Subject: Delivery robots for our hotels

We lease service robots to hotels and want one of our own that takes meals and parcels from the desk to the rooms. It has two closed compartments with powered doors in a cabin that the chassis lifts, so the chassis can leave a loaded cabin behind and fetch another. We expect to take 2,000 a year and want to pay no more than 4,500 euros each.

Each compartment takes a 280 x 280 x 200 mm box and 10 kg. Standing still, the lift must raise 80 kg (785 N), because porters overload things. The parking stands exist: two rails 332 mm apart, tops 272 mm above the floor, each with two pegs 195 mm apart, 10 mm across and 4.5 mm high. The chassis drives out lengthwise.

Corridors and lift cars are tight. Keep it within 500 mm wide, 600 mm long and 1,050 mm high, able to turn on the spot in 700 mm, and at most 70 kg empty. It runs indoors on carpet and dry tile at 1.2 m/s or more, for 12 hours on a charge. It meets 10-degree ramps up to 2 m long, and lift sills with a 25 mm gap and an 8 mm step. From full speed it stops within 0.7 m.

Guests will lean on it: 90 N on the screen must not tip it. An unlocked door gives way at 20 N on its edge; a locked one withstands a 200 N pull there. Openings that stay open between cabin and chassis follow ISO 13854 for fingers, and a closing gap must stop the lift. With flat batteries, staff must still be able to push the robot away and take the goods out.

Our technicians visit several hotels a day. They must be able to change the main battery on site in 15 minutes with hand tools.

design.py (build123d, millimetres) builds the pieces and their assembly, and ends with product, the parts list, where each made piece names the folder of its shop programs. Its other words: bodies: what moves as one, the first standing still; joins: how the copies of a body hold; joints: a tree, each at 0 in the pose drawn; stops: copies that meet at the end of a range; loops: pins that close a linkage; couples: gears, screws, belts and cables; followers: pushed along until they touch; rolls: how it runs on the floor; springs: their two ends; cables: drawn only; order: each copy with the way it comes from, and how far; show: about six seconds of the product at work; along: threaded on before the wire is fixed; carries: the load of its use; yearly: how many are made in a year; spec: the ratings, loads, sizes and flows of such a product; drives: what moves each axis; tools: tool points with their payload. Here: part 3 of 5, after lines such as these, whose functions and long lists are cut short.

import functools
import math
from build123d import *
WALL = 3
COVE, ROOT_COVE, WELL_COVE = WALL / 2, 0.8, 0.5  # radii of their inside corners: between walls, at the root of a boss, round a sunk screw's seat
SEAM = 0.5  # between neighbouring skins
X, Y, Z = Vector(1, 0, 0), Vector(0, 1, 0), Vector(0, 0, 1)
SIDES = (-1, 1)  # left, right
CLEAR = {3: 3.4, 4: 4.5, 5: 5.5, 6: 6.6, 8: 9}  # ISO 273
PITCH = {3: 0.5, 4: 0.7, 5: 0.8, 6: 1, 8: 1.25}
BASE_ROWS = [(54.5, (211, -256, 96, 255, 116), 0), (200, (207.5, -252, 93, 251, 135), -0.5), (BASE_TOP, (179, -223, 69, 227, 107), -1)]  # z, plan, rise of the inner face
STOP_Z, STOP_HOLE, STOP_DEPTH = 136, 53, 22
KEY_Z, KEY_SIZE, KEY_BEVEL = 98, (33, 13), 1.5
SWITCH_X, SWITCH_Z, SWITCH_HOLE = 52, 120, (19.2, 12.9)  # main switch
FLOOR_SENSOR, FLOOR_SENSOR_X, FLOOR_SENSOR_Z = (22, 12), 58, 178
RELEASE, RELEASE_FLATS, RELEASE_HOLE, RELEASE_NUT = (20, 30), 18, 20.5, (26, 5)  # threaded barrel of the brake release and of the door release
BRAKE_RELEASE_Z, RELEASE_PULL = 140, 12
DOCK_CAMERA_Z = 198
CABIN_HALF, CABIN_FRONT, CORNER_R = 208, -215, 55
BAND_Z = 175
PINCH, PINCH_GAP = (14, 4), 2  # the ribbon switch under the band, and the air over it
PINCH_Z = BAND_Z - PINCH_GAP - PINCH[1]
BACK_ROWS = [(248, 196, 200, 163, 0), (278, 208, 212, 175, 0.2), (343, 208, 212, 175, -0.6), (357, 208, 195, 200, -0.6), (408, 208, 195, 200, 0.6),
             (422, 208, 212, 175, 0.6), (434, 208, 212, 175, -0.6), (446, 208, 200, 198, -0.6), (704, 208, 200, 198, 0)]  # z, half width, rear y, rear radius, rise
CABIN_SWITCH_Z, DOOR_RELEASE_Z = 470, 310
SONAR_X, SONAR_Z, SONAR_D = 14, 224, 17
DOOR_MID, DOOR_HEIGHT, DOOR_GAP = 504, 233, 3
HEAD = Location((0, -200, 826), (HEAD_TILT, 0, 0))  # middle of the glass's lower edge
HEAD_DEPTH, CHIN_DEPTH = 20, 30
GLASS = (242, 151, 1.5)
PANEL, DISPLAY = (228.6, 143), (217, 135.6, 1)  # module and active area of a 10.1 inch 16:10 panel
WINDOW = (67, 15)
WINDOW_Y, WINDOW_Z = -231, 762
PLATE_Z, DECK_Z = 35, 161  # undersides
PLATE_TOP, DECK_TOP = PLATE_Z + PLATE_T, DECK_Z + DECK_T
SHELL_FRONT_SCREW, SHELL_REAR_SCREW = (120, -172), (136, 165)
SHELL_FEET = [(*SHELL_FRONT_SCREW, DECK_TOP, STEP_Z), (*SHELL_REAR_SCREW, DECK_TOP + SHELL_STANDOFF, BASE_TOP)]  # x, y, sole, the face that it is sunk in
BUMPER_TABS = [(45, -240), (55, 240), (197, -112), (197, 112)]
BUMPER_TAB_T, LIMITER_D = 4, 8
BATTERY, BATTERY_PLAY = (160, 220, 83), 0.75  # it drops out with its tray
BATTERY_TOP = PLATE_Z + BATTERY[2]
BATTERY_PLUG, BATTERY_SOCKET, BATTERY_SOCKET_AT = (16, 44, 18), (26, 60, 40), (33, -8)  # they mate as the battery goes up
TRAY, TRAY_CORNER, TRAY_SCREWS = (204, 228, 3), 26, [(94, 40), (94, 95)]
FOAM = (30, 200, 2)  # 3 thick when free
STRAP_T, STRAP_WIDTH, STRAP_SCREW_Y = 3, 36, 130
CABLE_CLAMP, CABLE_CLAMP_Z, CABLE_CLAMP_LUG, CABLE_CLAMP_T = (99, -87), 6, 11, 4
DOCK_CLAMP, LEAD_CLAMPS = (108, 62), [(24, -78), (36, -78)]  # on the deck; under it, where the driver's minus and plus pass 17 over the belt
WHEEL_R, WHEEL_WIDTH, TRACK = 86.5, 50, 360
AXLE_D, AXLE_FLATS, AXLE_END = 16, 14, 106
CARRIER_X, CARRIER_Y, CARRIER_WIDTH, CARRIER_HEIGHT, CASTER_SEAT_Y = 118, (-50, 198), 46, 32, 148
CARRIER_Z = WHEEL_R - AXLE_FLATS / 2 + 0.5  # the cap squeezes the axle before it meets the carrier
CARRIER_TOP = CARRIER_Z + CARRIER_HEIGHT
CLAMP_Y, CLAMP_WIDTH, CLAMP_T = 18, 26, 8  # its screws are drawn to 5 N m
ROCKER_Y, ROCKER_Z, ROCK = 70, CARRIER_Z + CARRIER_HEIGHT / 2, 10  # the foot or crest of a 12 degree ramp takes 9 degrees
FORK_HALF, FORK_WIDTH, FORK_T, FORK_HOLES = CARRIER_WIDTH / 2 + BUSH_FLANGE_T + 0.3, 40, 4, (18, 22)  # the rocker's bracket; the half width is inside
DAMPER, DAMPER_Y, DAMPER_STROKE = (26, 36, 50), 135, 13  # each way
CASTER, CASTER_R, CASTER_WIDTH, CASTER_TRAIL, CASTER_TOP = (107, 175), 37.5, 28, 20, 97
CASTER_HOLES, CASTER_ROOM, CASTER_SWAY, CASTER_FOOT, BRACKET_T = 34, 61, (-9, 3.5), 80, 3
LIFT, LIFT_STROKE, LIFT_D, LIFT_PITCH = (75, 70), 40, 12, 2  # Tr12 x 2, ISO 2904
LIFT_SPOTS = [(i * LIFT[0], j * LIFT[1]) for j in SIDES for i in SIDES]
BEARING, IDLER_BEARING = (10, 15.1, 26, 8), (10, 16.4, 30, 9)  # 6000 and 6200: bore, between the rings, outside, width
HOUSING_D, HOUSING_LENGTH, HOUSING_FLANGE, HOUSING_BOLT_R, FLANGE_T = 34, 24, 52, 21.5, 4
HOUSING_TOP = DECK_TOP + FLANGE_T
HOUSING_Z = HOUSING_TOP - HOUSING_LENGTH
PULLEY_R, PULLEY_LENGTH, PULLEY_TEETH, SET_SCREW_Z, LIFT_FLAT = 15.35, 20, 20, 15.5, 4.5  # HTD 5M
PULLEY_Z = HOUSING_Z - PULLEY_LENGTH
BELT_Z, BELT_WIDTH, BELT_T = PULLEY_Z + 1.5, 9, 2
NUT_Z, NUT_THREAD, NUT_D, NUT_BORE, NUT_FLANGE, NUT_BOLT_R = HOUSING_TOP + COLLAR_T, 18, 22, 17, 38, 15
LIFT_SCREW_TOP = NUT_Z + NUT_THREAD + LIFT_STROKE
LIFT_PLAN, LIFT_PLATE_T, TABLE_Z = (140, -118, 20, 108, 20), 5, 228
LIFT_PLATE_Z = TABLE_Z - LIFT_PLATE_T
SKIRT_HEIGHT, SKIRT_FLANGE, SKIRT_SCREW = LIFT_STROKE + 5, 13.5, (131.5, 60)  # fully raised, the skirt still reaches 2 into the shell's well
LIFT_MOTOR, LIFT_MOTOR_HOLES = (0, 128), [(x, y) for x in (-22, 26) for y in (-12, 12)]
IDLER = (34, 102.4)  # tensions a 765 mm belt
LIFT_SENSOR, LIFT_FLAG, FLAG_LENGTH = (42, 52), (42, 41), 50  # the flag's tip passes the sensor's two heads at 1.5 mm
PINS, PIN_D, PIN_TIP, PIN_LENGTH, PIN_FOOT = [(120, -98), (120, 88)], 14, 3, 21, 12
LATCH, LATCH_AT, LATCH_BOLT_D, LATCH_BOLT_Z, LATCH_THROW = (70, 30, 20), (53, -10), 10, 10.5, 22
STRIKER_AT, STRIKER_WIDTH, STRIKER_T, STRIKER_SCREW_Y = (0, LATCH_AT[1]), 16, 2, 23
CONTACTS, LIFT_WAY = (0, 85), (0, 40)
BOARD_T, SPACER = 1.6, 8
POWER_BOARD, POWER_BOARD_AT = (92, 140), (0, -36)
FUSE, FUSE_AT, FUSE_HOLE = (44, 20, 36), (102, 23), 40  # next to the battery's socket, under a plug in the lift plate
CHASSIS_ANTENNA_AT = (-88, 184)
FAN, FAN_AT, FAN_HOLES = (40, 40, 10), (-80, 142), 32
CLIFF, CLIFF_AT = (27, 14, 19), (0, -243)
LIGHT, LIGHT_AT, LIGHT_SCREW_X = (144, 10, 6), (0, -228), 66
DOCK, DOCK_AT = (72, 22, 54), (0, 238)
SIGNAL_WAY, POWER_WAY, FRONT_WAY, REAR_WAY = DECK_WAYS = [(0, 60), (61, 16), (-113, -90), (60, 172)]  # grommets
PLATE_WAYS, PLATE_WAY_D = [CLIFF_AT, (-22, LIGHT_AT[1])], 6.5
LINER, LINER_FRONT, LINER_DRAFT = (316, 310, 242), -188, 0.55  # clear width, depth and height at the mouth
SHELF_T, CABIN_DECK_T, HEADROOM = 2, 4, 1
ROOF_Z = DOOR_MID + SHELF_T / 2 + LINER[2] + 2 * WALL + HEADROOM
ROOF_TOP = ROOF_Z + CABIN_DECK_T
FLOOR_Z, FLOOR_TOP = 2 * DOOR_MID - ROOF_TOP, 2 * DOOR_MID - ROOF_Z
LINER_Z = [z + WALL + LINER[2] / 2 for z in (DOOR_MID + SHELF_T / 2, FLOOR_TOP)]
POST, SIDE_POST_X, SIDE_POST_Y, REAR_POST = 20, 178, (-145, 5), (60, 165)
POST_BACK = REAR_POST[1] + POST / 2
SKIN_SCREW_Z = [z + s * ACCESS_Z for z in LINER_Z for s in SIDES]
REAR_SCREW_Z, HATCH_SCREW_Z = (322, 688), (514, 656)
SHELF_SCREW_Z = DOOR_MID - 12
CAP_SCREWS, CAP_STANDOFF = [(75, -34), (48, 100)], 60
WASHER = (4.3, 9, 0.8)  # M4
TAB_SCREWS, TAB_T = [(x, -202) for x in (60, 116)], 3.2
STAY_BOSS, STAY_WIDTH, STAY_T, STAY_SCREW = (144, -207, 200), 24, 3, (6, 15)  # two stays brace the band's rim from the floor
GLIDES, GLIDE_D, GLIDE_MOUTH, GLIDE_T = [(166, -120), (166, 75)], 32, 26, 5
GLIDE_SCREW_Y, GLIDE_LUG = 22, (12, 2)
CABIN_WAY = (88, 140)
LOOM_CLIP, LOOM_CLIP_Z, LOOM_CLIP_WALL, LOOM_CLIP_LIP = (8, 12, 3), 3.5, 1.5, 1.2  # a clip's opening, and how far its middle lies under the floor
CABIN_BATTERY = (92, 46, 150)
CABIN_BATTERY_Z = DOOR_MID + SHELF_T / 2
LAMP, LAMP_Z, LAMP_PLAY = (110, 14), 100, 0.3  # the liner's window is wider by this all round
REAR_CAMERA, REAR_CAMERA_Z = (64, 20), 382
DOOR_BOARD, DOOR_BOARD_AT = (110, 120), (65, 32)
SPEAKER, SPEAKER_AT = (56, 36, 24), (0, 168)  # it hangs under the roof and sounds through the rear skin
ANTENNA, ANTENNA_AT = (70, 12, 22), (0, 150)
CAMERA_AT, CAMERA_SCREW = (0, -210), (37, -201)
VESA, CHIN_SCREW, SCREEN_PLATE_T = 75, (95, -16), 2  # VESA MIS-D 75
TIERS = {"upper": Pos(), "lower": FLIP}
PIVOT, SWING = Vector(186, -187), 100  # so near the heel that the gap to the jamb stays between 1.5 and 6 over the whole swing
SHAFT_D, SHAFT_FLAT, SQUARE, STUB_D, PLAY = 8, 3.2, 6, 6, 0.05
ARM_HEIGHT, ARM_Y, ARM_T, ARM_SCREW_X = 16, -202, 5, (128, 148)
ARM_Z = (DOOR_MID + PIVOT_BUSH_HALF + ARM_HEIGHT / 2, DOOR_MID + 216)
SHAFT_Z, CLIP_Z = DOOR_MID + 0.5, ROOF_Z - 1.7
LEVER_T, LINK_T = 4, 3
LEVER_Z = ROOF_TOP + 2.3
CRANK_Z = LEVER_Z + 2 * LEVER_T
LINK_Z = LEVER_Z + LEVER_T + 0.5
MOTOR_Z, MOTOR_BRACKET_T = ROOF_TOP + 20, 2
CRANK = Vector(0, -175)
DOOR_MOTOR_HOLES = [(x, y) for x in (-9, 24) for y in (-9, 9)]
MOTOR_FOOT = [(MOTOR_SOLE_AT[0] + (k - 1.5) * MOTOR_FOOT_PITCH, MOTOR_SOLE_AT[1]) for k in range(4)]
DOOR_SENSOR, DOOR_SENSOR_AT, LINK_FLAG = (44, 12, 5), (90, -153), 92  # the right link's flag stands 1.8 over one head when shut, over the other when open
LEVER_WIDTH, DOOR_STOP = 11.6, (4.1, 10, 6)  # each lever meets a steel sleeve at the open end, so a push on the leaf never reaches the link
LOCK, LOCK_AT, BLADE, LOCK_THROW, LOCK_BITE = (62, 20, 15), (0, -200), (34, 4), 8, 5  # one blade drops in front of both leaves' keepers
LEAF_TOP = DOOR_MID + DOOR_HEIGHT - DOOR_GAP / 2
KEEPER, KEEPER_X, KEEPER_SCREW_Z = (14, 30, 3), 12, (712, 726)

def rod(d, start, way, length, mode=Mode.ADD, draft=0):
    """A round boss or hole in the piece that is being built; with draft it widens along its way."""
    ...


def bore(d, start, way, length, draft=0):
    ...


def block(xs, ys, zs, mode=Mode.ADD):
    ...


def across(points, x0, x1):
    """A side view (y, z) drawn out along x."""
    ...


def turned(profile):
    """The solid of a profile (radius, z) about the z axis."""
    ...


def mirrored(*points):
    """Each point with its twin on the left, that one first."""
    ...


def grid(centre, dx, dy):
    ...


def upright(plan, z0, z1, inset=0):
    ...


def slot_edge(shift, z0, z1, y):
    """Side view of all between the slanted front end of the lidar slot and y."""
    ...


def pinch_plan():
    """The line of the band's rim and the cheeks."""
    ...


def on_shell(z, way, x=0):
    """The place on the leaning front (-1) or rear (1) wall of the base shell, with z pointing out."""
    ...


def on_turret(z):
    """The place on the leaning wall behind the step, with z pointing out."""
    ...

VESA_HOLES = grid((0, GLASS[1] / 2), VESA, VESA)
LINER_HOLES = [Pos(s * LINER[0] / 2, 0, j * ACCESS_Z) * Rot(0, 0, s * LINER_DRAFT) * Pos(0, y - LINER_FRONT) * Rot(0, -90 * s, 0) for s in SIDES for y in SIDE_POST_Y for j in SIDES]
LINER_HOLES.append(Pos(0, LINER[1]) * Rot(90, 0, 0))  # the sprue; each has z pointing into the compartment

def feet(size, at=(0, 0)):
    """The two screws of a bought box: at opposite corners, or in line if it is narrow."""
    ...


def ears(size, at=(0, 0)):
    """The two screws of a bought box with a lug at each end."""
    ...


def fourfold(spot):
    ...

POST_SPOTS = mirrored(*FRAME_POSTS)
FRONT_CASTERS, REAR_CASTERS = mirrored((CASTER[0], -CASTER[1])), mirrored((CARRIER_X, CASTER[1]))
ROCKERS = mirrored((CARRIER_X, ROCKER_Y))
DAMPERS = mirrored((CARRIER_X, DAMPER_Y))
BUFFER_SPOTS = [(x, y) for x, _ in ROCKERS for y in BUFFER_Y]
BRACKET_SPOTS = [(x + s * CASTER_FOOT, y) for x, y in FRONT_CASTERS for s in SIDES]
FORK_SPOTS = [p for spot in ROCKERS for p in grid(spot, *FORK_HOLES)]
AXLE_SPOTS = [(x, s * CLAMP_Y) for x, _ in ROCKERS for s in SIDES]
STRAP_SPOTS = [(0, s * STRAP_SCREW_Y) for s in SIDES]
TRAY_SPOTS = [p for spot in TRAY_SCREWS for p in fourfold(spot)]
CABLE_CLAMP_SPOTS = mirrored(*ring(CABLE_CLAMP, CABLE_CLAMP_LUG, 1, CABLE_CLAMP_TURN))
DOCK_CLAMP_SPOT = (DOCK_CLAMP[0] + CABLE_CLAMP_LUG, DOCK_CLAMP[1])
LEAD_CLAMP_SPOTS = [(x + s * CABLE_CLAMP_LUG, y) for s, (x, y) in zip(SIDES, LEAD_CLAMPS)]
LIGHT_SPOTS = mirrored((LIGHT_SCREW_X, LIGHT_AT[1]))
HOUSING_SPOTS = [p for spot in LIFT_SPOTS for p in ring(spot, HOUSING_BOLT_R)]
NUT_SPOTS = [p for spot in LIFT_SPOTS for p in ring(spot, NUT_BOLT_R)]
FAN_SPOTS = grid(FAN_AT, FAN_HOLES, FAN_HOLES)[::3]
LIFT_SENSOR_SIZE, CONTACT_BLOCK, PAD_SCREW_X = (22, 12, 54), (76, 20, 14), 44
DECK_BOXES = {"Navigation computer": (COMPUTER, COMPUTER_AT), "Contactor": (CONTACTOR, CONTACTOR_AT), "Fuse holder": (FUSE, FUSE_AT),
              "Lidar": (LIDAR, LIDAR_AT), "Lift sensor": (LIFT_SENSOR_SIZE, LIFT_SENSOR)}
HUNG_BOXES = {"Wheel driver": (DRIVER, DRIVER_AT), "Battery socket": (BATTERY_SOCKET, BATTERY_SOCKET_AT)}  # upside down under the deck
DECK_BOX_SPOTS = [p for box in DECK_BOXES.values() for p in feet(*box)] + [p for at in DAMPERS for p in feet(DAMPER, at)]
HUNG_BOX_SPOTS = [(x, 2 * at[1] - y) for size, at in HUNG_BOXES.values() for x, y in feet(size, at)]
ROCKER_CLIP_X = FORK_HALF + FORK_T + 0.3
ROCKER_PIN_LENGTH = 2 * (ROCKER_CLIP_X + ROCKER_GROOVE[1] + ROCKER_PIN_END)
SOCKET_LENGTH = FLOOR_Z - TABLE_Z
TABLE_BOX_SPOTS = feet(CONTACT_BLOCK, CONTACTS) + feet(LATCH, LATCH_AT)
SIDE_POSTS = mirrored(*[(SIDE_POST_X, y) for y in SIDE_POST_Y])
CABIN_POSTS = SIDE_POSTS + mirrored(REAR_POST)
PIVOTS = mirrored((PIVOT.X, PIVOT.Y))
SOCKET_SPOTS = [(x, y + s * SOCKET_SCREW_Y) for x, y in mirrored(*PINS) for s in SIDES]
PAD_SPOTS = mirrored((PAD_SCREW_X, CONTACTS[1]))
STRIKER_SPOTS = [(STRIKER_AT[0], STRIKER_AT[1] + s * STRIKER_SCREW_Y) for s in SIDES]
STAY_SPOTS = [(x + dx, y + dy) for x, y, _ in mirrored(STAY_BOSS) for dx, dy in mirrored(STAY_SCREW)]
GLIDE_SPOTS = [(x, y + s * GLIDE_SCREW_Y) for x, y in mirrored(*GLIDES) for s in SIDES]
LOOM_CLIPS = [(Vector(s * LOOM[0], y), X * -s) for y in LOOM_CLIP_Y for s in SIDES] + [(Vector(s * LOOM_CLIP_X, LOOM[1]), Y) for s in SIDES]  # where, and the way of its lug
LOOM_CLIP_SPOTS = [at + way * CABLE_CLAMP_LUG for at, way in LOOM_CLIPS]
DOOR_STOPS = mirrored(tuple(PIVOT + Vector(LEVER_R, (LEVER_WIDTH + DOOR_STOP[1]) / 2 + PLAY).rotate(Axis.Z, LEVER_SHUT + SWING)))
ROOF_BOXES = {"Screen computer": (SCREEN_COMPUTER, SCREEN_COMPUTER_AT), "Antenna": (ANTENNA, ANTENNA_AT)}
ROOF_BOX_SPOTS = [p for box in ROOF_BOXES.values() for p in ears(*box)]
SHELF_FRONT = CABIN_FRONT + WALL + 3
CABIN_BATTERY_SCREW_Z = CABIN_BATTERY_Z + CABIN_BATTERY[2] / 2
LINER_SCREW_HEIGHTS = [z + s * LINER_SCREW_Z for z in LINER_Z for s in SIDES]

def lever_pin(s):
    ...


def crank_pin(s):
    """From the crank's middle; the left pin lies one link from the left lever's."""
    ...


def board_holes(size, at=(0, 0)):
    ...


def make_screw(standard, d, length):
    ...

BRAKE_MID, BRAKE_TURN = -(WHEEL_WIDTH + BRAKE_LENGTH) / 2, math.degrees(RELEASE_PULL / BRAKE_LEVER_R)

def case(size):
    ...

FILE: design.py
def make_pinch_strip():
    """It lies under the rim of band and cheeks, and runs up behind the cheeks: a finger under the sinking cabin presses it, and that cuts the lift's way down."""
    top = BASE_ROWS[1][0]
    with BuildPart() as strip:
        add(upright(pinch_plan(), PINCH_Z, top, SEAM))
        add(upright(pinch_plan(), PINCH_Z, top, SEAM + PINCH[0]), mode=Mode.SUBTRACT)
        add(across(slot_edge(BAND_Z - PINCH_Z, PINCH_Z, top, -300), -250, 250), mode=Mode.INTERSECT)
        fillet(strip.edges().group_by(Axis.Z)[0].group_by(Axis.Y)[-1], COVE + 0.5)
        add(across(slot_edge(PINCH_GAP, BAND_Z - PINCH_GAP, top, -300), -250, 250), mode=Mode.SUBTRACT)
    return strip.part


def release_barrel():
    r, back = RELEASE[0] / 2, -RELEASE[1]
    return turned([(0, back), (r - 0.5, back), (r, back + 0.5), (r, 0), (r + 3, 0), (r + 3, 1), (r + 2, 2), (0, 2)])


KNOB_STEM, KNOB_WIRE_X = 8, 3.5
KNOB_COLLAR = (-22, 4, 12)  # where it starts, length, diameter


def make_brake_release():
    start, long, d = KNOB_COLLAR
    with BuildPart() as release:
        add(release_barrel())
        bore(KNOB_STEM + 0.1, Z * start, Z, RELEASE[1])
        bore(d + 0.1, Z * start, Z, long + RELEASE_PULL)
        for s in SIDES:
            bore(4, (s * KNOB_WIRE_X, 0, start), -Z, RELEASE[1])
    return release.part


def make_release_knob():
    """Pulled, it lifts both brakes without current and stays out until it is pushed home."""
    start, long, d = KNOB_COLLAR
    with BuildPart() as knob:
        add(turned([(0, start), (KNOB_STEM / 2, start), (KNOB_STEM / 2, 8), (17, 8), (17, 10), (15, 11), (0, 11)]))
        rod(d, Z * start, Z, long)
    return knob.part


def make_door_release():
    """A quarter turn of the staff's key draws both locks' blades without current."""
    with BuildPart() as release:
        add(release_barrel())
        for s in SIDES:
            block((s * RELEASE_FLATS / 2, s * RELEASE[0]), (-10, 10), (-RELEASE[1], 0), Mode.SUBTRACT)
        block((-1, 1), (-4, 4), (-16, 2), Mode.SUBTRACT)
    return release.part


def make_stop_button():
    """It lies sunk in its bezel, so it needs no grip: a second push frees it, and the oval key then restarts the robot."""
    with BuildPart() as button:
        add(turned([(0, -28), (11, -28), (11, 0), (14.5, 0), (14.5, 4), (9, 4), (9, 9), (20, 9), (20, 19), (0, 19)]))
        fillet(button.edges().group_by(Axis.Z)[-1], 6)
    return button.part


def make_power_key():
    with BuildPart() as key:
        with BuildSketch(Plane.XY.offset(-WALL)):
            SlotOverall(*KEY_SIZE)
        extrude(amount=WALL - 0.8)
        fillet(key.edges().group_by(Axis.Z)[-1], 1)
        block((-22, 22), (-10, 7), (-WALL - 10, -WALL))
    return key.part


def make_rocker_switch():
    with BuildPart() as switch:
        for wide, high, zs in ((7.8, 4.8, (-17.1, -11)), (19, 12.7, (-11, 0)), (21, 15, (0, 2))):
            block((-wide / 2, wide / 2), (-high / 2, high / 2), zs)
        with BuildSketch(Plane.XZ):
            Polygon((-8.3, 2), (8.3, 2), (8.3, 3.1), (-8.3, 5.1), align=None)
        extrude(amount=5, both=True)
    return switch.part


def make_range_sensor():
    r = SONAR_D / 2  # sleeve and flange are bonded into the band
    return turned([(0, -18), (r, -18), (r, -12.5), (r + 2, -12.5), (r + 2, -10.5), (r, -10.5), (r - 0.1, -0.5), (r - 0.5, 0), (r - 2, 0), (r - 2, -1), (0, -1)])


def make_insert(size, r, front, back):
    """A unit whose nose fills a window and whose flange lies behind it."""
    with BuildPart() as unit:
        for grow, depth in ((-0.2, front), (6, -back)):
            with BuildSketch():
                RectangleRounded(size[0] + grow, size[1] + grow, r)
            extrude(amount=depth)
    return unit.part


def make_touchscreen():
    back = SCREEN_PLATE_T - HEAD_DEPTH
    with BuildPart() as screen:
        for size, depth in ((GLASS[:2], GLASS[2]), (PANEL, 8), ((170, 100), -back)):
            with BuildSketch():
                with Locations((0, GLASS[1] / 2)):
                    RectangleRounded(*size, 2)
            extrude(amount=-depth)
        with Locations((0, GLASS[1] / 2, -DISPLAY[2] / 2)):
            Box(DISPLAY[0] + 2.4, DISPLAY[1] + 2.4, DISPLAY[2], mode=Mode.SUBTRACT)
        for x, y in VESA_HOLES:
            bore(4, (x, y, back), Z, 8)
    return screen.part


def make_display():
    with BuildPart() as display:
        with Locations((0, GLASS[1] / 2, -DISPLAY[2] / 2)):
            Box(*DISPLAY)
    return display.part


def make_depth_camera():
    (x, y), low = (CAMERA_SCREW[0], CAMERA_SCREW[1] - CAMERA_AT[1]), WINDOW_Z - ROOF_TOP
    with BuildPart() as camera:
        block((-32, 32), (-7, 5), (low, low + WINDOW[1]))
        block((-32, 32), (0, 5), (0, low))
        for s in SIDES:
            block((s * (x - 5), s * (x + 5)), (0, y + 4), (0, 3))
            bore(CLEAR[3], (s * x, y, 0), Z, 3)
        for lens in (-20, 0, 20):
            rod(9, (lens, -7, low + WINDOW[1] / 2), -Y, 6)
    return camera.part


def make_cabin_battery():
    wide, deep, high = CABIN_BATTERY
    with BuildPart() as pack:
        block((-wide / 2, wide / 2), (3 - deep, 3), (0, high))
        fillet(pack.edges().filter_by(Axis.Y), 4)
        block((-REAR_POST[0] - 7, REAR_POST[0] + 7), (0, 3), (high / 2 - 15, high / 2 + 15))
        for s in SIDES:
            bore(CLEAR[4], (s * REAR_POST[0], 0, high / 2), Y, 3)
    return pack.part


def make_main_battery():
    with BuildPart() as pack:
        Box(*BATTERY, align=(Align.CENTER, Align.CENTER, Align.MIN))
        fillet(pack.edges().filter_by(Axis.Z), 8)
        add(case(BATTERY_PLUG).translate((*BATTERY_SOCKET_AT, BATTERY[2])))
    return pack.part


def make_battery_pad():
    with BuildPart() as pad:
        Box(*FOAM, align=(Align.CENTER, Align.CENTER, Align.MIN))
    return pad.part


def make_cable_clamp(d):
    with BuildPart() as clamp:
        block((-5, 5), (-6, 6), (0, CABLE_CLAMP_Z + 5))
        block((0, CABLE_CLAMP_LUG + 6), (-6, 6), (0, CABLE_CLAMP_T))
        bore(d, (0, -6, CABLE_CLAMP_Z), Y, 12)
        bore(CLEAR[4], X * CABLE_CLAMP_LUG, Z, CABLE_CLAMP_T)
    return clamp.part

def make_loom_clip():
    """The leads slip in past its lip, and lie side by side."""
    x, y, z = (size / 2 for size in LOOM_CLIP)
    side = x + LOOM_CLIP_WALL
    with BuildPart() as clip:
        block((-side, side), (-y, y), (0, LOOM_CLIP_Z + z + LOOM_CLIP_WALL))
        block((0, CABLE_CLAMP_LUG + y), (-y, y), (0, CABLE_CLAMP_T))
        block((-x, x), (-y, y), (LOOM_CLIP_Z - z, LOOM_CLIP_Z + z), Mode.SUBTRACT)
        block((-side, 0), (-y, y), (LOOM_CLIP_Z - z, LOOM_CLIP_Z + z - LOOM_CLIP_LIP), Mode.SUBTRACT)
        bore(CLEAR[4], X * CABLE_CLAMP_LUG, Z, CABLE_CLAMP_T)
    return clip.part


def make_limiter():
    """The screw clamps this sleeve, not the bumper's rubber."""
    r, top = LIMITER_D / 2, BUMPER_TAB_T
    return turned([(2.7, 0), (r, 0), (r, top), (7.5, top), (7.5, top + 1), (2.7, top + 1)])


PAD = (100, 24, SOCKET_LENGTH - CONTACT_BLOCK[2] - 2)


def make_contact_pads():
    with BuildPart() as pads:
        add(case(PAD))
        for s in SIDES:
            bore(CLEAR[3], (s * PAD_SCREW_X, 0, 0), Z, PAD[2])
    return pads.part


# ---------------------------------------------------------------- where the copies go

def facing(point, up):
    return Plane(Vector(point), z_dir=up).location


def above(spots, z):
    return [Pos(x, y, z) for x, y, *_ in spots]


def below(spots, z):
    return [place * Rot(180, 0, 0) for place in above(spots, z)]


def tiers(places):
    """The upper tier's places, then the lower tier's."""
    return [tier * place for tier in TIERS.values() for place in places]


def on_pivot(s, z, thick=0):
    """A flat piece on a door shaft; the left one is the right one turned over."""
    return Pos(s * PIVOT.X, PIVOT.Y, z + thick * (s < 0)) * Rot(0, 180 * (s < 0), 0)


def link_place(s):
    start = CRANK + crank_pin(s)
    return Plane(start + Z * LINK_Z, x_dir=lever_pin(s) - start).location


WHEELS = [Plane((s * TRACK / 2, 0, WHEEL_R), x_dir=Y * s, z_dir=X * s).location for s in SIDES]
CARRIERS = mirrored((CARRIER_X, 0))
CASTERS = FRONT_CASTERS + REAR_CASTERS
LIFT_BEARINGS = [Pos(x, y, z) for x, y in LIFT_SPOTS for z in (HOUSING_Z, HOUSING_TOP - BEARING[3])]
PULLEYS = LIFT_SPOTS + [LIFT_MOTOR]
STOP = on_shell(STOP_Z, -1)
BRAKE_RELEASE = on_shell(BRAKE_RELEASE_Z, 1)
DOOR_RELEASE = Plane((0, BACK_ROWS[1][2], DOOR_RELEASE_Z), X, Y).location
LINERS = [Pos(0, LINER_FRONT, z) for z in LINER_Z]
LOCKS = tiers(below([LOCK_AT], ROOF_Z))
LAMP_BACK, CAMERA_BACK, FLOOR_SENSOR_BACK = 8, 12, 10
REAR_CAMERA_Y = BACK_ROWS[3][2] - WALL - 1.9
SONAR_Y = CABIN_FRONT - 3.5

PLACES = {
    "Base plate": [Pos(0, 0, PLATE_Z)],
    "Deck": [Pos(0, 0, DECK_Z)],
    "Frame post": above(POST_SPOTS, PLATE_TOP),
    "Rocker bracket": above(ROCKERS, PLATE_TOP),
    "Rocker pin": [facing((x - ROCKER_PIN_LENGTH / 2, y, ROCKER_Z), X) for x, y in ROCKERS],
    "Rocker clip": [Plane((x + s * ROCKER_CLIP_X, y, ROCKER_Z), -Z, X * s).location for x, y in ROCKERS for s in SIDES],
    "Rocker bush": [facing((x + s * CARRIER_WIDTH / 2, y, ROCKER_Z), X * -s) for x, y in ROCKERS for s in SIDES],
    "Rocker buffer": above(BUFFER_SPOTS, CARRIER_TOP),
    "Buffer seat": below(BUFFER_SPOTS, DECK_Z),
    "Rocker spring": above(BUFFER_SPOTS[::2], CARRIER_TOP),
    "Damper case": above(DAMPERS, DECK_TOP), "Damper plunger": above(DAMPERS, DECK_TOP),
    "Wheel carrier": above(CARRIERS, CARRIER_Z),
    "Axle cap": above(CARRIERS, WHEEL_R - AXLE_FLATS / 2 - CLAMP_T),
    "Hub stator": WHEELS, "Hub brake": WHEELS, "Brake lever": WHEELS, "Hub rotor": WHEELS, "Tyre": WHEELS,
    "Caster bracket": above(FRONT_CASTERS, PLATE_TOP),
    "Caster plate": above(CASTERS, 0),
    "Caster fork": above(CASTERS, 0),
    "Caster wheel": [facing((x, y - CASTER_TRAIL, CASTER_R), X) for x, y in CASTERS],
    "Main battery": [Pos(0, 0, PLATE_Z)],
    "Battery tray": [Pos(0, 0, PLATE_Z - TRAY[2])],
    "Battery pad": [Pos(0, 0, BATTERY_TOP)],
    "Bumper sleeve": above(mirrored(*BUMPER_TABS), PLATE_TOP),
    "Cable clamp": [Plane((*at, PLATE_TOP), x_dir=Vector(lug) - at).location for at, lug in zip(mirrored(CABLE_CLAMP), CABLE_CLAMP_SPOTS)] + above([DOCK_CLAMP], DECK_TOP),
    "Lead clamp": [Plane((x, y, DECK_Z), X * s, -Z).location for s, (x, y) in zip(SIDES, LEAD_CLAMPS)],
    "Battery strap": [Pos(0, 0, PLATE_TOP)],
    "Dock contacts": above([DOCK_AT], PLATE_TOP),
    "Plate grommet": above(PLATE_WAYS, PLATE_TOP),
    "Cliff sensor": below([CLIFF_AT], PLATE_Z),
    "Floor light": below([LIGHT_AT], PLATE_Z),
    "Bearing housing": above(LIFT_SPOTS, HOUSING_Z),
    "Lift bearing outer": LIFT_BEARINGS, "Lift bearing inner": LIFT_BEARINGS,
    "Bearing spacer": above(LIFT_SPOTS, HOUSING_Z + BEARING[3]),
    "Lift screw": above(LIFT_SPOTS, PULLEY_Z),
    "Lift nut": above(LIFT_SPOTS, NUT_Z),
    "Stop washer": above(LIFT_SPOTS, LIFT_SCREW_TOP),
    "Pulley": above(PULLEYS, PULLEY_Z),
    "Belt": [Pos(0, 0, BELT_Z)],
    "Idler stud": above(mirrored(IDLER), BELT_Z + 0.3),
    "Idler inner": above(mirrored(IDLER), BELT_Z), "Idler outer": above(mirrored(IDLER), BELT_Z),
    "Idler washer": below(mirrored(IDLER), BELT_Z),
    "Lift motor": above([LIFT_MOTOR], DECK_TOP),
    "Lift motor shaft": above([LIFT_MOTOR], PULLEY_Z),
    "Lift plate": [Pos(0, 0, LIFT_PLATE_Z)],
    "Lift skirt": [Pos(0, 0, LIFT_PLATE_Z)],
    "Lift grommet": above([LIFT_WAY], LIFT_PLATE_Z),
    "Lift flag": below([LIFT_FLAG], LIFT_PLATE_Z),
    "Locating pin": above(mirrored(*PINS), TABLE_Z),
    "Latch case": above([LATCH_AT], TABLE_Z), "Latch bolt": above([LATCH_AT], TABLE_Z),
    "Lift contacts": above([CONTACTS], TABLE_Z),
    "Spindle cap": above(LIFT_SPOTS, TABLE_Z),
    "Fuse plug": above([FUSE_AT], TABLE_Z),
    **{name: above([at], DECK_TOP) for name, (_, at) in DECK_BOXES.items()},
    **{name: below([at], DECK_Z) for name, (_, at) in HUNG_BOXES.items()},
    "Fan": above([FAN_AT], DECK_TOP),
    "Chassis antenna": above([CHASSIS_ANTENNA_AT], DECK_TOP),
    "Deck grommet": above(DECK_WAYS, DECK_Z),
    "Power board": above([POWER_BOARD_AT], DECK_TOP + SPACER),
    "Board standoff": above(board_holes(POWER_BOARD, POWER_BOARD_AT), DECK_TOP) + above(board_holes(DOOR_BOARD, DOOR_BOARD_AT), ROOF_TOP),
    "Shell standoff": above(mirrored(SHELL_REAR_SCREW), DECK_TOP),
    "Stop bezel": [STOP],
    "Stop button": [STOP * Pos(0, 0, -STOP_DEPTH)],
    "Stop button nut": [STOP * Pos(0, 0, -STOP_DEPTH - 8.5)],
    "Power key": [on_shell(KEY_Z, -1)],
    "Main switch": [on_shell(SWITCH_Z, 1, -SWITCH_X)],
    "Brake release": [BRAKE_RELEASE], "Release knob": [BRAKE_RELEASE], "Door release": [DOOR_RELEASE],
    "Release nut": [place * Pos(0, 0, -WALL - RELEASE_NUT[1]) for place in (BRAKE_RELEASE, DOOR_RELEASE)],
    "Floor sensor": [on_shell(FLOOR_SENSOR_Z, 1, s * FLOOR_SENSOR_X) * Pos(0, 0, -WALL) for s in SIDES],
    "Docking camera": [on_turret(DOCK_CAMERA_Z) * Pos(0, 0, -WALL)],
    "Cabin floor": [Pos(0, 0, FLOOR_Z)],
    "Cabin roof": [Pos(0, 0, ROOF_Z)],
    "Shelf": [Pos(0, 0, DOOR_MID - SHELF_T / 2)],
    "Side post": above(SIDE_POSTS, FLOOR_TOP),
    "Rear post": [place * Rot(0, 0, 90) for place in above(mirrored(REAR_POST), FLOOR_TOP)],
    "Locating socket": above(mirrored(*PINS), TABLE_Z),
    "Contact pads": below([CONTACTS], FLOOR_Z),
    "Striker": below([STRIKER_AT], FLOOR_Z),
    "Cabin glide": below(mirrored(*GLIDES), FLOOR_Z),
    "Loom clip": [Plane(at + Z * FLOOR_Z, way, -Z).location for at, way in LOOM_CLIPS],
    "Band stay": [place * Rot(0, 180, 0) for place in above(mirrored(STAY_BOSS), FLOOR_Z)],
    "Cabin grommet": above(mirrored(CABIN_WAY), ROOF_Z) + above(mirrored(CABIN_WAY), FLOOR_Z),
    "Liner": LINERS,
    "Liner plug": [liner * hole for liner in LINERS for hole in LINER_HOLES],
    "Compartment lamp": [liner * Plane((0, LINER[1] + WALL, LAMP_Z), X, -Y).location for liner in LINERS],
    "Door seal": [Pos(0, SHELF_FRONT, DOOR_MID)],
    "Pivot bush": above(PIVOTS, DOOR_MID),
    "Shaft bush": below(PIVOTS, ROOF_TOP) + below(PIVOTS[::-1], FLOOR_TOP),
    "Door leaf A": tiers([Pos()]), "Door leaf B": tiers([Pos()]),
    "Door arm": tiers([on_pivot(s, z) for s in SIDES for z in ARM_Z]),
    "Door shaft": tiers(above(PIVOTS, SHAFT_Z)),
    "Shaft clip": tiers([place * Rot(0, 0, 90) for place in above(PIVOTS, CLIP_Z)]),
    "Door lever": tiers([on_pivot(s, LEVER_Z, LEVER_T) for s in SIDES]),
    "Lever washer": tiers(above(PIVOTS, LEVER_Z + LEVER_T)),
    "Door stop": tiers(above(DOOR_STOPS, ROOF_TOP)),
    "Door link": tiers([link_place(s) for s in SIDES]),
    "Lever pin": tiers(above([lever_pin(s) for s in SIDES], LEVER_Z + LEVER_T)),
    "Crank pin": tiers(below([CRANK + crank_pin(s) for s in SIDES], CRANK_Z)),
    "Door crank": tiers(above([CRANK], CRANK_Z)),
    "Crank washer": tiers(below([CRANK], CRANK_Z)),
    "Door motor bracket": tiers(above([CRANK], ROOF_TOP)),
    "Door motor": tiers(above([CRANK], MOTOR_Z)),
    "Door motor shaft": tiers(above([CRANK], CRANK_Z)),
    "Door sensor": tiers(above([DOOR_SENSOR_AT], ROOF_TOP)),
    "Lock case": LOCKS, "Lock bolt": LOCKS,
    "Door keeper": tiers([Plane((s * KEEPER_X, ARM_Y + KEEPER[2], LEAF_TOP), X, -Y).location for s in SIDES]),
    "Tab washer": tiers(above(mirrored(*TAB_SCREWS), ROOF_TOP + TAB_T)),
    "Range sensor": [facing((s * SONAR_X, SONAR_Y, SONAR_Z), -Y) for s in SIDES],
    "Sensor window": [Plane((0, WINDOW_Y + WALL, WINDOW_Z + WINDOW[1] / 2), X, -Y).location],
    "Depth camera": above([CAMERA_AT], ROOF_TOP),
    "Rear camera": [Plane((0, REAR_CAMERA_Y, REAR_CAMERA_Z), X, Y).location],
    **{name: above([at], ROOF_TOP) for name, (_, at) in ROOF_BOXES.items()},
    "Door board": above([DOOR_BOARD_AT], ROOF_TOP + SPACER),
    "Cap standoff": above(mirrored(*CAP_SCREWS), ROOF_TOP),
    "Cap washer": above(mirrored(*CAP_SCREWS), ROOF_TOP + CAP_STANDOFF + WALL),
    "Speaker": below([SPEAKER_AT], ROOF_Z),
    "Cabin battery": [Pos(0, POST_BACK, CABIN_BATTERY_Z)],
    "Cabin switch": [Plane((0, BACK_ROWS[-1][2], CABIN_SWITCH_Z), X, Y).location],
    "Screen housing": [HEAD], "Touchscreen": [HEAD], "Display": [HEAD],
    "Screen plate": [HEAD * Pos(0, 0, -HEAD_DEPTH)],
}

# Machine screws and spacers have a patch of medium thread locker; bought plastic cases have brass inserts.
SCREWS = {  # standard, diameter, length, places
    "Base screw": ("ISO7380", 6, 16, below(POST_SPOTS, PLATE_Z)),
    "Deck screw": ("ISO4762", 6, 16, above(POST_SPOTS, DECK_TOP)),
    "Axle screw": ("ISO4762", 8, 20, below(AXLE_SPOTS, WHEEL_R - AXLE_FLATS / 2 - CLAMP_T)),
    "Caster screw": ("ISO7380", 5, 8, above([p for spot in FRONT_CASTERS for p in grid(spot, CASTER_HOLES, CASTER_HOLES)], CASTER_TOP + BRACKET_T)),
    "Carrier screw": ("ISO7380", 5, 20, above([p for spot in REAR_CASTERS for p in grid(spot, CASTER_HOLES, CASTER_HOLES)], CARRIER_TOP)),
    "Rocker screw": ("ISO4762", 5, 10, above(FORK_SPOTS, PLATE_TOP + FORK_T)),
    "Bracket screw": ("ISO7380", 5, 8, above(BRACKET_SPOTS, PLATE_TOP + BRACKET_T)),
    "Strap screw": ("ISO7380", 5, 8, above(STRAP_SPOTS, PLATE_TOP + STRAP_T)),
    "Bumper screw": ("ISO7380", 5, 10, above(mirrored(*BUMPER_TABS), PLATE_TOP + BUMPER_TAB_T + 1)),
    "Tray screw": ("ISO7380", 5, 8, below(TRAY_SPOTS, PLATE_Z - TRAY[2])),
    "Clamp screw": ("ISO7380", 4, 8, above(CABLE_CLAMP_SPOTS, PLATE_TOP + CABLE_CLAMP_T) + above([DOCK_CLAMP_SPOT], DECK_TOP + CABLE_CLAMP_T)),
    "Lead clamp screw": ("ISO7380", 4, 8, below(LEAD_CLAMP_SPOTS, DECK_Z - CABLE_CLAMP_T)),
    "Cliff screw": ("ISO7380", 4, 12, above(feet(CLIFF, CLIFF_AT), PLATE_TOP)),
    "Dock screw": ("ISO7380", 4, 12, below(feet(DOCK, DOCK_AT), PLATE_Z)),
    "Light screw": ("ISO7380", 3, 10, below(LIGHT_SPOTS, PLATE_Z - LIGHT[2])),
    "Housing screw": ("ISO4762", 4, 8, above(HOUSING_SPOTS, HOUSING_TOP)),
    "Set screw": ("ISO4026", 4, 6, [facing((x + LIFT_FLAT + 6, y, PULLEY_Z + SET_SCREW_Z), X) for x, y in PULLEYS]),
    "Stop screw": ("ISO7380", 5, 10, above(LIFT_SPOTS, LIFT_SCREW_TOP + 1.2)),
    "Idler screw": ("ISO7380", 6, 10, below(mirrored(IDLER), BELT_Z - 1.6)),
    "Tension screw": ("ISO4762", 6, 12, above(mirrored(IDLER), DECK_TOP)),
    "Lift motor screw": ("ISO7380", 4, 10, below([Vector(LIFT_MOTOR) + p for p in LIFT_MOTOR_HOLES], DECK_Z)),
    "Unit screw": ("ISO7380", 4, 10, below(DECK_BOX_SPOTS, DECK_Z)),
    "Driver screw": ("ISO7380", 4, 10, above(HUNG_BOX_SPOTS, DECK_TOP)),
    "Fan screw": ("ISO7380", 3, 14, above(FAN_SPOTS, DECK_TOP + FAN[2])),
    "Antenna screw": ("ISO7380", 3, 6, above(ears(ANTENNA, CHASSIS_ANTENNA_AT), DECK_TOP + 3)),
    "Board screw": ("ISO7380", 3, 6, [place * Pos(0, 0, SPACER + BOARD_T) for place in PLACES["Board standoff"]]),
    "Nut screw": ("ISO7380", 4, 12, above(NUT_SPOTS, TABLE_Z)),
    "Pin screw": ("ISO7380", 6, 12, below(mirrored(*PINS), LIFT_PLATE_Z)),
    "Contact screw": ("ISO7380", 4, 12, below(TABLE_BOX_SPOTS, LIFT_PLATE_Z)),
    "Skirt screw": ("ISO7380", 4, 8, below(fourfold(SKIRT_SCREW), LIFT_PLATE_Z - WALL)),
    "Shell screw": ("ISO7380", 4, 8, [Pos(x, y, sole + WALL) for x, y, sole, _ in mirrored(*SHELL_FEET)]),
    "Post screw": ("ISO7380", 6, 16, tiers(above(CABIN_POSTS, ROOF_TOP))),
    "Socket screw": ("ISO7380", 4, 8, below(SOCKET_SPOTS, FLOOR_Z - FLANGE_T)),
    "Pad screw": ("ISO7380", 3, 10, below(PAD_SPOTS, FLOOR_Z - PAD[2])),
    "Striker screw": ("ISO7380", 4, 6, below(STRIKER_SPOTS, FLOOR_Z - STRIKER_T)),
    "Glide screw": ("ISO7380", 4, 6, below(GLIDE_SPOTS, FLOOR_Z - GLIDE_LUG[1])),
    "Loom clip screw": ("ISO7380", 4, 8, below(LOOM_CLIP_SPOTS, FLOOR_Z - CABLE_CLAMP_T)),
    "Stay screw": ("ISO7380", 4, 8, below(STAY_SPOTS, FLOOR_Z - STAY_T)),
    "Band screw": ("TAPPING", 4.2, 16, [facing(Vector(at) + Y * STAY_T, Y) for at in mirrored(STAY_BOSS)]),
    "Shelf screw": ("ISO7380", 5, 12, [facing((s * (SIDE_POST_X - POST / 2 - SHELF_T), y, SHELF_SCREW_Z), X * -s) for s in SIDES for y in SIDE_POST_Y]),
    "Skin screw": ("TAPPING", 4.2, 32, [facing((s * (SIDE_POST_X - POST / 2), y, z), X * -s) for s in SIDES for y in SIDE_POST_Y for z in SKIN_SCREW_Z]),
    "Liner screw": ("TAPPING", 4.2, 32, [facing((s * REAR_POST[0], POST_BACK, z), Y) for s in SIDES for z in LINER_SCREW_HEIGHTS]),
    "Arm screw": ("TAPPING", 2.9, 13, tiers([facing((s * x, ARM_Y + ARM_T, z), Y) for s in SIDES for z in ARM_Z for x in ARM_SCREW_X])),
    "Keeper screw": ("TAPPING", 2.9, 13, tiers([facing((s * KEEPER_X, ARM_Y + KEEPER[2], z), Y) for s in SIDES for z in KEEPER_SCREW_Z])),
    "Lock screw": ("ISO7380", 4, 10, tiers(above(feet(LOCK, LOCK_AT), ROOF_TOP))),
    "Arm set screw": ("ISO4026", 4, 4, tiers([facing((x, y + SHAFT_FLAT + 4, z), Y) for x, y in PIVOTS for z in ARM_Z])),
    "Lever screw": ("ISO7380", 4, 8, tiers(above(PIVOTS, LEVER_Z + LEVER_T + 1))),
    "Door stop screw": ("ISO4762", 4, 10, tiers(above(DOOR_STOPS, ROOF_TOP + DOOR_STOP[2]))),
    "Crank screw": ("ISO7380", 4, 8, tiers(below([CRANK], CRANK_Z - 1))),
    "Door motor screw": ("ISO7380", 3, 8, tiers(below([CRANK + p for p in DOOR_MOTOR_HOLES], MOTOR_Z - MOTOR_BRACKET_T))),
    "Foot screw": ("ISO7380", 4, 6, tiers(above([CRANK + p for p in MOTOR_FOOT], ROOF_TOP + MOTOR_BRACKET_T))),
    "Sensor screw": ("ISO7380", 3, 6, tiers(above(ears(DOOR_SENSOR, DOOR_SENSOR_AT), ROOF_TOP + 3))),
    "Tab screw": ("ISO7380", 4, 8, tiers(above(mirrored(*TAB_SCREWS), ROOF_TOP + TAB_T + WASHER[2]))),
    "Roof screw": ("ISO7380", 3, 6, above(ROOF_BOX_SPOTS + mirrored(CAMERA_SCREW), ROOF_TOP + 3)),
    "Speaker screw": ("ISO7380", 3, 6, below(ears(SPEAKER, SPEAKER_AT), ROOF_Z - 3)),
    "Cap screw": ("ISO7380", 4, 10, [place * Pos(0, 0, WASHER[2]) for place in PLACES["Cap washer"]]),
    "Chin screw": ("TAPPING", 2.9, 13, [HEAD * place for place in below(mirrored(CHIN_SCREW), -HEAD_DEPTH)]),
    "Screen screw": ("ISO7380", 4, 10, [HEAD * place for place in below(VESA_HOLES, -HEAD_DEPTH - WALL)]),
    "Battery screw": ("ISO7380", 4, 12, [facing((s * REAR_POST[0], POST_BACK + 3, CABIN_BATTERY_SCREW_Z), Y) for s in SIDES]),
    "Rear screw": ("ISO7380", 4, 12, [facing((s * REAR_POST[0], POST_BACK + WALL, z), Y) for s in SIDES for z in REAR_SCREW_Z]),
    "Cover screw": ("ISO7380", 4, 12, [facing((s * REAR_POST[0], POST_BACK + WALL, z), Y) for s in SIDES for z in HATCH_SCREW_Z]),
}
PLACES.update({name: screw[3] for name, screw in SCREWS.items()})


def placed(name, part):
    return [place * part for place in PLACES.get(name, [Pos()])]


def screws(name):
    return placed(name, make_screw(*SCREWS[name][:3]))


# ---------------------------------------------------------------- copies by name, bodies and order of assembly

def copies(*names, share=(0, 1)):
    """The copies of these pieces; share (k, n) gives the k-th of n equal lots."""
    k, n = share
    counts = [len(PLACES.get(name, [0])) // n for name in names]
    return [f"{name}-{k * count + i + 1}" for name, count in zip(names, counts) for i in range(count)]


def pairs(first, second, join):
    """Joins the copies of one piece, lot by lot, to those of another."""
    hosts = copies(second)
    return [[copy, host, join] for k, host in enumerate(hosts) for copy in copies(first, share=(k, len(hosts)))]


def put(names, way=None, travel=60, share=(0, 1)):
    names = names.split(", ")
    step = {"put": names if names[0].startswith("@") else copies(*names, share=share)}
    return step if way is None else {**step, "from": [round(v, 4) for v in way], "travel": travel}


def drive(name, share=(0, 1)):
    """Screws go in along their own axis."""
    places = PLACES[name]
    return put(name, Plane(places[share[0] * len(places) // share[1]]).z_dir, SCREWS[name][2] + 2, share)


def group(name, steps, way, travel, **more):
    return [{"group": name, "steps": steps}, {**put("@" + name, way, travel), **more}]


def each(count, steps, turns=None):
    return [step for k in turns or range(count) for step in steps(k, (k, count))]


HANDS = ("left", "right")
CORNERS = [f"{end} {hand}" for end in ("front", "rear") for hand in HANDS]
LEAVES = ["upper left", "upper right", "lower right", "lower left"]
LEAF_COPIES = ["Door leaf B-1", "Door leaf A-1", "Door leaf B-2", "Door leaf A-2"]
OUTWARD = (Z, -Z)  # from the shelf toward each tier's drive
SCREEN_UP, STOP_OUT, SWITCH_OUT, TURRET_OUT = (Plane(place).z_dir for place in (HEAD, STOP, BRAKE_RELEASE, on_turret(DOCK_CAMERA_Z)))

DECK_STEPS = [
    put("Deck"), put("Deck grommet", Z, 10),
    put("Lift motor, Lift motor shaft", Z), drive("Lift motor screw"),
    *each(4, lambda k, lot: [
        *group(f"{CORNERS[k]} spindle", [
            put("Bearing housing", share=lot),
            put("Lift bearing outer, Lift bearing inner", -Z, 15, (2 * k, 8)), put("Bearing spacer", Z, 20, lot), put("Lift bearing outer, Lift bearing inner", Z, 15, (2 * k + 1, 8)),
            put("Lift screw", Z, 60, lot)], Z, 60),  # pressed in with the lower inner ring on the anvil
        drive("Housing screw", lot), put("Pulley", -Z, 30, (k, 5)), drive("Set screw", (k, 5))]),
    put("Pulley", -Z, 30, (4, 5)), drive("Set screw", (4, 5)),
    *each(2, lambda k, lot: group(f"{HANDS[k]} idler", [
        put("Idler stud", share=lot), put("Idler inner, Idler outer", -Z, 15, lot), put("Idler washer", -Z, 10, lot), drive("Idler screw", lot)], -Z, 50)),
    # Each nut is run down on its collar and turned with its spindle until its holes are in line. The belt then keeps all four level within a tooth, 0.1 mm.
    put("Lift nut", Z, 70), put("Stop washer", Z, 20), drive("Stop screw"),
    {**put("Belt"), "in_place": "wound"}, drive("Tension screw"),  # the endless belt is laid over the pulleys with the idlers slack
    put(", ".join(DECK_BOXES), Z, 70), put("Damper case, Damper plunger", Z, 130), drive("Unit screw"), put(", ".join(HUNG_BOXES), -Z), drive("Driver screw"),
    put("Fan, Chassis antenna", Z, 70), drive("Fan screw"), drive("Antenna screw"),
    put("Buffer seat, Lead clamp", -Z), drive("Lead clamp screw"), put("Cable clamp", Z, 70, (2, 3)), drive("Clamp screw", (2, 3)),
    put("Board standoff", Z, 10, (0, 2)), put("Power board", Z, 70), drive("Board screw", (0, 2)), put("Shell standoff", Z, 10),
]

CHASSIS_STEPS = [
    put("Base plate"), put("Plate grommet", Z, 10), put("Cliff sensor", -Z, 10), drive("Cliff screw"), put("Floor light", -Z, 10), drive("Light screw"),
    *group("bumper", [put("Bumper"), put("Switch strip", -Z, 30)], Z, 40), put("Bumper sleeve", Z, 10), drive("Bumper screw"),
    put("Frame post", Z), drive("Base screw"),
    *each(2, lambda k, lot: group(f"{CORNERS[k]} caster", [
        put("Caster bracket", share=lot), put("Caster plate, Caster fork, Caster wheel", -Z, 70, (k, 4)), drive("Caster screw", lot)], Z, 170)),
    drive("Bracket screw"), put("Rocker bracket", Z), drive("Rocker screw"),
    *each(2, lambda k, lot: [
        *group(f"{HANDS[k]} drive", [
            put("Wheel carrier", share=lot), put("Rocker bush", -X, 15, (2 * k, 4)), put("Rocker bush", X, 15, (2 * k + 1, 4)),
            put("Caster plate, Caster fork, Caster wheel", -Z, 30, (k + 2, 4)), drive("Carrier screw", lot), put("Rocker buffer", Z, 15, lot),
            put("Hub stator, Hub brake, Brake lever, Hub rotor, Tyre", -Z, 30, lot), put("Axle cap", -Z, 20, lot), drive("Axle screw", lot)], Z, 180),
        put("Rocker pin", X * -SIDES[k], 70, lot), put("Rocker clip", Z, 30, lot)]),
    *group("strap", [put("Battery strap"), put("Battery pad", -Z, 90)], Z, 140), drive("Strap screw"),
    *each(2, lambda k, _: [put("Cable clamp", Z, 60, (k, 3)), drive("Clamp screw", (k, 3))]), put("Dock contacts", Z), drive("Dock screw"),
    put("Rocker spring", Z, 70), *group("deck", DECK_STEPS, Z, 70), drive("Deck screw"),  # the deck is held down on the springs while its screws are started
    # The shell comes down with its leads tied inside it; they lie over the deck, and are plugged in through the open well.
    *group("shell", [
        put("Base shell"), put("Pinch strip", Z, 70), put("Stop bezel", -STOP_OUT, 20), put("Stop button", STOP_OUT), put("Stop button nut", -STOP_OUT, 35), put("Power key", -STOP_OUT, 15),
        put("Main switch", SWITCH_OUT, 25), put("Brake release, Release knob", SWITCH_OUT, 40), put("Release nut", -SWITCH_OUT, 35, (0, 2)),
        *[{**put(name), "path": [list(out * -40), [0, 0, -170]]} for name, out in (("Floor sensor", SWITCH_OUT), ("Docking camera", TURRET_OUT))]], Z, 220),
    drive("Shell screw"),  # the brakes' two cables are then hooked into their release from below, through the casters' openings
    # The table's two leads are drawn up through its grommet, and plugged in on top.
    *group("lift table", [
        put("Lift plate"), put("Lift grommet, Fuse plug, Spindle cap", Z, 10), put("Locating pin, Lift contacts", Z), put("Latch case, Latch bolt", Z), drive("Pin screw"), drive("Contact screw"),
        put("Lift flag", -Z, 10), put("Lift skirt", -Z), drive("Skirt screw")], Z, 70),
    drive("Nut screw"),
    *group("battery", [put("Battery tray"), put("Main battery", Z)], -Z, 100), drive("Tray screw"),
]

HEAD_STEPS = [put("Screen housing"), put("Touchscreen, Display", SCREEN_UP, 30), put("Screen plate", -SCREEN_UP, 30), drive("Chin screw")]

CABIN_STEPS = [
    put("Cabin floor"), put("Shaft bush", Z, 10, (1, 2)), put("Cabin grommet", Z, 10, (1, 2)),
    put("Locating socket, Contact pads, Striker, Cabin glide", -Z), drive("Socket screw"), drive("Pad screw"), drive("Striker screw"), drive("Glide screw"),
    put("Loom clip", -Z), drive("Loom clip screw"),
    put("Side post, Rear post", Z), drive("Post screw", (1, 2)),
    *group("shelf", [put("Shelf"), put("Pivot bush", Z, 15), put("Door seal", -Y, 15)], Z, 300), drive("Shelf screw", (0, 2)), drive("Shelf screw", (1, 2)),
    *group("roof", [put("Cabin roof"), put("Shaft bush", Z, 10, (0, 2)), put("Cabin grommet", Z, 10, (0, 2)), put("Speaker", -Z), drive("Speaker screw")], Z, 30),
    drive("Post screw", (0, 2)),
    put("Left skin", -X, 120), drive("Skin screw", (0, 2)), put("Right skin", X, 120), drive("Skin screw", (1, 2)),
    *each(2, lambda k, lot: group(f"{list(TIERS)[k]} liner", [put("Liner", share=lot), put("Compartment lamp", Y, 40, lot)], -Y, 380)), drive("Liner screw"),
    *each(len(PLACES["Liner plug"]), lambda k, lot: [put("Liner plug", Plane(PLACES["Liner plug"][k]).z_dir, 10, lot)]),
    *each(2, lambda k, lot: [put("Lock case, Lock bolt", -Y, 30, lot), drive("Lock screw", lot)]),
    *each(4, lambda k, lot: [
        *group(f"{LEAVES[k]} leaf", [{"put": [LEAF_COPIES[k]]}, put("Door arm, Door keeper", Y, 40, lot), drive("Arm screw", lot), drive("Keeper screw", lot), drive("Arm set screw", lot)],
               -Y, 60, aside={f"Lock bolt-{k // 2 + 1}": list(OUTWARD[k // 2] * LOCK_THROW)}),
        # The set screws are only started there, and tightened on the shaft with the leaf open
        put("Door shaft", OUTWARD[k // 2], 270, lot), put("Shaft clip", -Y, 20, lot)], (1, 0, 3, 2)),  # the leaf with the lip goes in first
    put("Brow", Z), put("Tab washer", Z, 10, (0, 2)), drive("Tab screw", (0, 2)), put("Sensor window", -Y, 10),
    *group("band", [put("Band"), put("Range sensor", Y, 30), put("Band stay", Y, 30), drive("Band screw")], -Z, 100),
    put("Tab washer", -Z, 10, (1, 2)), drive("Tab screw", (1, 2)), drive("Stay screw"),
    *each(2, lambda k, lot: [
        put("Door lever", OUTWARD[k], 15, lot), put("Lever washer", OUTWARD[k], 15, lot), drive("Lever screw", lot),
        put("Door stop", OUTWARD[k], 15, lot), drive("Door stop screw", lot),
        put("Door sensor", OUTWARD[k], 30, lot), drive("Sensor screw", lot),
        *group(f"{list(TIERS)[k]} door drive", [
            put("Door motor bracket", share=lot), put("Door motor, Door motor shaft", OUTWARD[k], 20, lot), drive("Door motor screw", lot),
            put("Door crank", -OUTWARD[k], 20, lot), put("Crank washer", -OUTWARD[k], 20, lot), drive("Crank screw", lot),
            put("Door link", -OUTWARD[k], 20, lot), put("Crank pin", -OUTWARD[k], 20, lot)], OUTWARD[k], 80),
        drive("Foot screw", lot), put("Lever pin", OUTWARD[k], 15, lot)]),
    put(", ".join([*ROOF_BOXES, "Depth camera"]), Z), drive("Roof screw"),
    put("Board standoff", Z, 10, (1, 2)), put("Door board", Z), drive("Board screw", (1, 2)), put("Cap standoff", Z, 10),
    *group("cap", [put("Top cap"), *group("head", HEAD_STEPS, SCREEN_UP, 40), drive("Screen screw")], Z, 80), put("Cap washer", Z, 80), drive("Cap screw"),
    put("Cabin battery", Y), drive("Battery screw"),
    *group("back", [put("Rear skin"), put("Rear camera", -Y, 40), put("Cabin switch, Door release", Y, 40), put("Release nut", -Y, 35, (1, 2))], Y, 90),
    drive("Rear screw"), put("Service cover", Y, 40), drive("Cover screw"),
]

BODIES, JOINTS = {"chassis": []}, []


def joint(name, on, members, at, axis, kind="hinge", **more):
    """A body and the joint of the same name that carries it."""
    BODIES[name] = members
    JOINTS.append({"name": name, "type": kind, "on": on, "moves": name, "at": list(at), "axis": list(axis), **more})


def named_in(steps):
    return [name for step in steps for name in (named_in(step["steps"]) if "group" in step else step["put"]) if not name.startswith("@")]


def spot(name, k=0):
    return PLACES[name][k].position


for k, hand in enumerate(HANDS):
    carried = copies("Wheel carrier", "Rocker bush", "Rocker buffer", "Carrier screw", "Axle cap", "Axle screw", "Hub stator", "Hub brake", share=(k, 2)) + copies("Caster plate", share=(k + 2, 4))
    joint(f"{hand} suspension", "chassis", carried, (*ROCKERS[k], ROCKER_Z), X, range=[-ROCK, ROCK])
    joint(f"{hand} wheel", f"{hand} suspension", copies("Hub rotor", "Tyre", share=(k, 2)), spot("Tyre", k), X)
    joint(f"{hand} brake lever", f"{hand} suspension", copies("Brake lever", share=(k, 2)), (WHEELS[k] * Pos(0, 0, BRAKE_MID)).position, -X, range=[0, BRAKE_TURN])
    joint(f"{hand} damper", "chassis", copies("Damper plunger", share=(k, 2)), spot("Damper case", k), Z, "slide", range=[-DAMPER_STROKE, DAMPER_STROKE])
    joint(f"{hand} idler", "chassis", copies("Idler outer", share=(k, 2)), spot("Idler outer", k), Z)
for k, corner in enumerate(CORNERS):
    joint(f"{corner} swivel", "chassis" if k < 2 else f"{HANDS[k % 2]} suspension", copies("Caster fork", share=(k, 4)), spot("Caster fork", k) + Z * (CASTER_TOP - 12), Z)
    joint(f"{corner} caster", f"{corner} swivel", copies("Caster wheel", share=(k, 4)), spot("Caster wheel", k), X)
    spindle = copies("Lift screw", "Lift bearing inner", "Bearing spacer", "Stop washer", "Stop screw", share=(k, 4)) + copies("Pulley", "Set screw", share=(k, 5))
    joint(f"{corner} spindle", "chassis", spindle, spot("Bearing housing", k), Z)
joint("lift motor", "chassis", ["Lift motor shaft-1", "Pulley-5", "Set screw-5"], spot("Lift motor"), Z)
joint("brake release", "chassis", copies("Release knob"), spot("Release knob"), SWITCH_OUT, "slide", range=[0, RELEASE_PULL], holds_by=copies("Brake release", "Release knob"))
joint("lift", "chassis", [], spot("Lift plate"), Z, "slide", range=[0, LIFT_STROKE])
joint("cabin latch", "lift", copies("Latch bolt"), spot("Latch bolt") + Z * LATCH_BOLT_Z, X, "slide", range=[0, LATCH_THROW])
for k, tier in enumerate(TIERS):
    crank = copies("Door motor shaft", "Door crank", "Crank washer", "Crank screw", "Crank pin", share=(k, 2))
    joint(f"{tier} lock", "lift", copies("Lock bolt", share=(k, 2)), spot("Lock bolt", k), OUTWARD[k], "slide", range=[0, LOCK_THROW])
    joint(f"{tier} doors", "lift", crank, spot("Door crank", k), OUTWARD[k], range=[0, SWING], after={f"{tier} lock": LOCK_THROW})
for k, leaf in enumerate(LEAVES):
    hung = copies("Door arm", "Door keeper", "Keeper screw", "Arm screw", "Arm set screw", "Door shaft", "Shaft clip", "Door lever", "Lever washer", "Lever screw", "Lever pin", share=(k, 4))
    joint(f"{leaf} leaf", "lift", [LEAF_COPIES[k], *hung], spot("Shaft bush", k), OUTWARD[k // 2] * SIDES[k % 2])
    joint(f"{leaf} link", f"{list(TIERS)[k // 2]} doors", copies("Door link", share=(k, 4)), spot("Door link", k), Z)
MOVING = {copy for members in BODIES.values() for copy in members}
BODIES["lift"] = copies("Lift plate", "Lift skirt", "Skirt screw", "Lift grommet", "Lift flag", "Lift nut", "Nut screw", "Locating pin", "Latch case", "Lift contacts", "Pin screw", "Contact screw",
                        "Spindle cap", "Fuse plug")
BODIES["lift"] += [c for c in named_in(CABIN_STEPS) if c not in MOVING]


def made(material, finish, *names, **more):
    return {name: {"folder": name.lower().replace(" ", "_"), "material": material, "finish": finish, **more} for name in names}


def bought(what, finish, material, threads=(), **grams):
    """A bought unit; each of its parts is given with its mass, _ for a space."""
    return {name.replace("_", " "): {"bought": what, "finish": finish, "material": material, "grams": mass, **({"threads": list(threads)} if threads and k == 0 else {})}
            for k, (name, mass) in enumerate(grams.items())}


def thread(male, d, z0, z1, at=(0, 0), pitch=None):
    return {"male": male, "d": d, "pitch": pitch or PITCH[d], "from": [*at, z0], "to": [*at, z1]}


def sockets(d, spots, z=0, depth=8):
    return [thread(False, d, z, z + depth, at) for at in spots]


WHITE, BLACK, POWDER, ZINC = "#ecebe7 plastic", "black plastic", "black paint", "zinc steel"
HUB_MOTOR = "servo hub motor 24 V 350 W, 6 N m rated, with spring-applied 12 N m brake and its release lever, 173 mm tyre, 4096-step encoder, sealed ball bearings, IP65"
SWIVEL_CASTER = "swivel castor 75 mm, 60 kg, ball bearings, polyurethane wheel"
DOOR_MOTOR = "worm gear motor 24 V 8 W, 150:1, 1.6 N m, self-locking, 3 N m slip clutch, Hall encoder, 6 mm square output"  # unlocked, a leaf gives way at 16 N on its edge
DOOR_LOCK = "deadlocking solenoid lock 24 V 6 W, locked by its spring, 34 x 4 blade, 8 mm throw, 500 N, with monitor contact and cable release"
CABIN_LATCH = "solenoid bolt 24 V 8 W, locked by its spring, 10 mm bolt, 22 mm throw, 1500 N, with monitor contact and hand release"
SCREEN = "touchscreen 10.1 inch 1280 x 800, 12 V 4 W"
STOP_SWITCH = "latching stop switch 22 mm, 40 mm mushroom, push to stop and push again to free, two break contacts 24 V 6 A"
LOCKING_DAMPER = "hydraulic plunger damper, 26 mm stroke, 1.5 N s/mm, spring return, acetal ball tip, with a solenoid stop valve 24 V 2 W that is shut without current, holds 1500 N"
PULL_RELEASE = "latching pull knob M20, 12 mm travel, with two Bowden cables and a break contact 24 V 1 A"


# ---------------------------------------------------------------- cables

def cable(d, colour, body, *way):
    """A cable along straight runs, with its corners rounded; a name among the points changes the body that carries it."""
    marks = []
    for item in way:
        if isinstance(item, str):
            body = item
        else:
            marks.append((body, Vector(item)))
    runs = [b - a for (_, a), (_, b) in zip(marks, marks[1:])]
    through = [(*marks[0], runs[0].normalized())]
    for k, (carrier, corner) in enumerate(marks[1:-1]):
        before, after = runs[k], runs[k + 1]
        free = min(before.length * (0.49 if k else 0.97), after.length * (0.49 if k < len(runs) - 2 else 0.97))
        back = min(4 * d * math.tan(math.radians(before.get_angle(after) / 2)) + 1, free)
        through += [(carrier, corner + run.normalized() * (s * back), run.normalized()) for s, run in zip(SIDES, (before, after))]
    return {"d": d, "finish": f"{colour} rubber", "through": [*through, (*marks[-1], runs[-1].normalized())]}
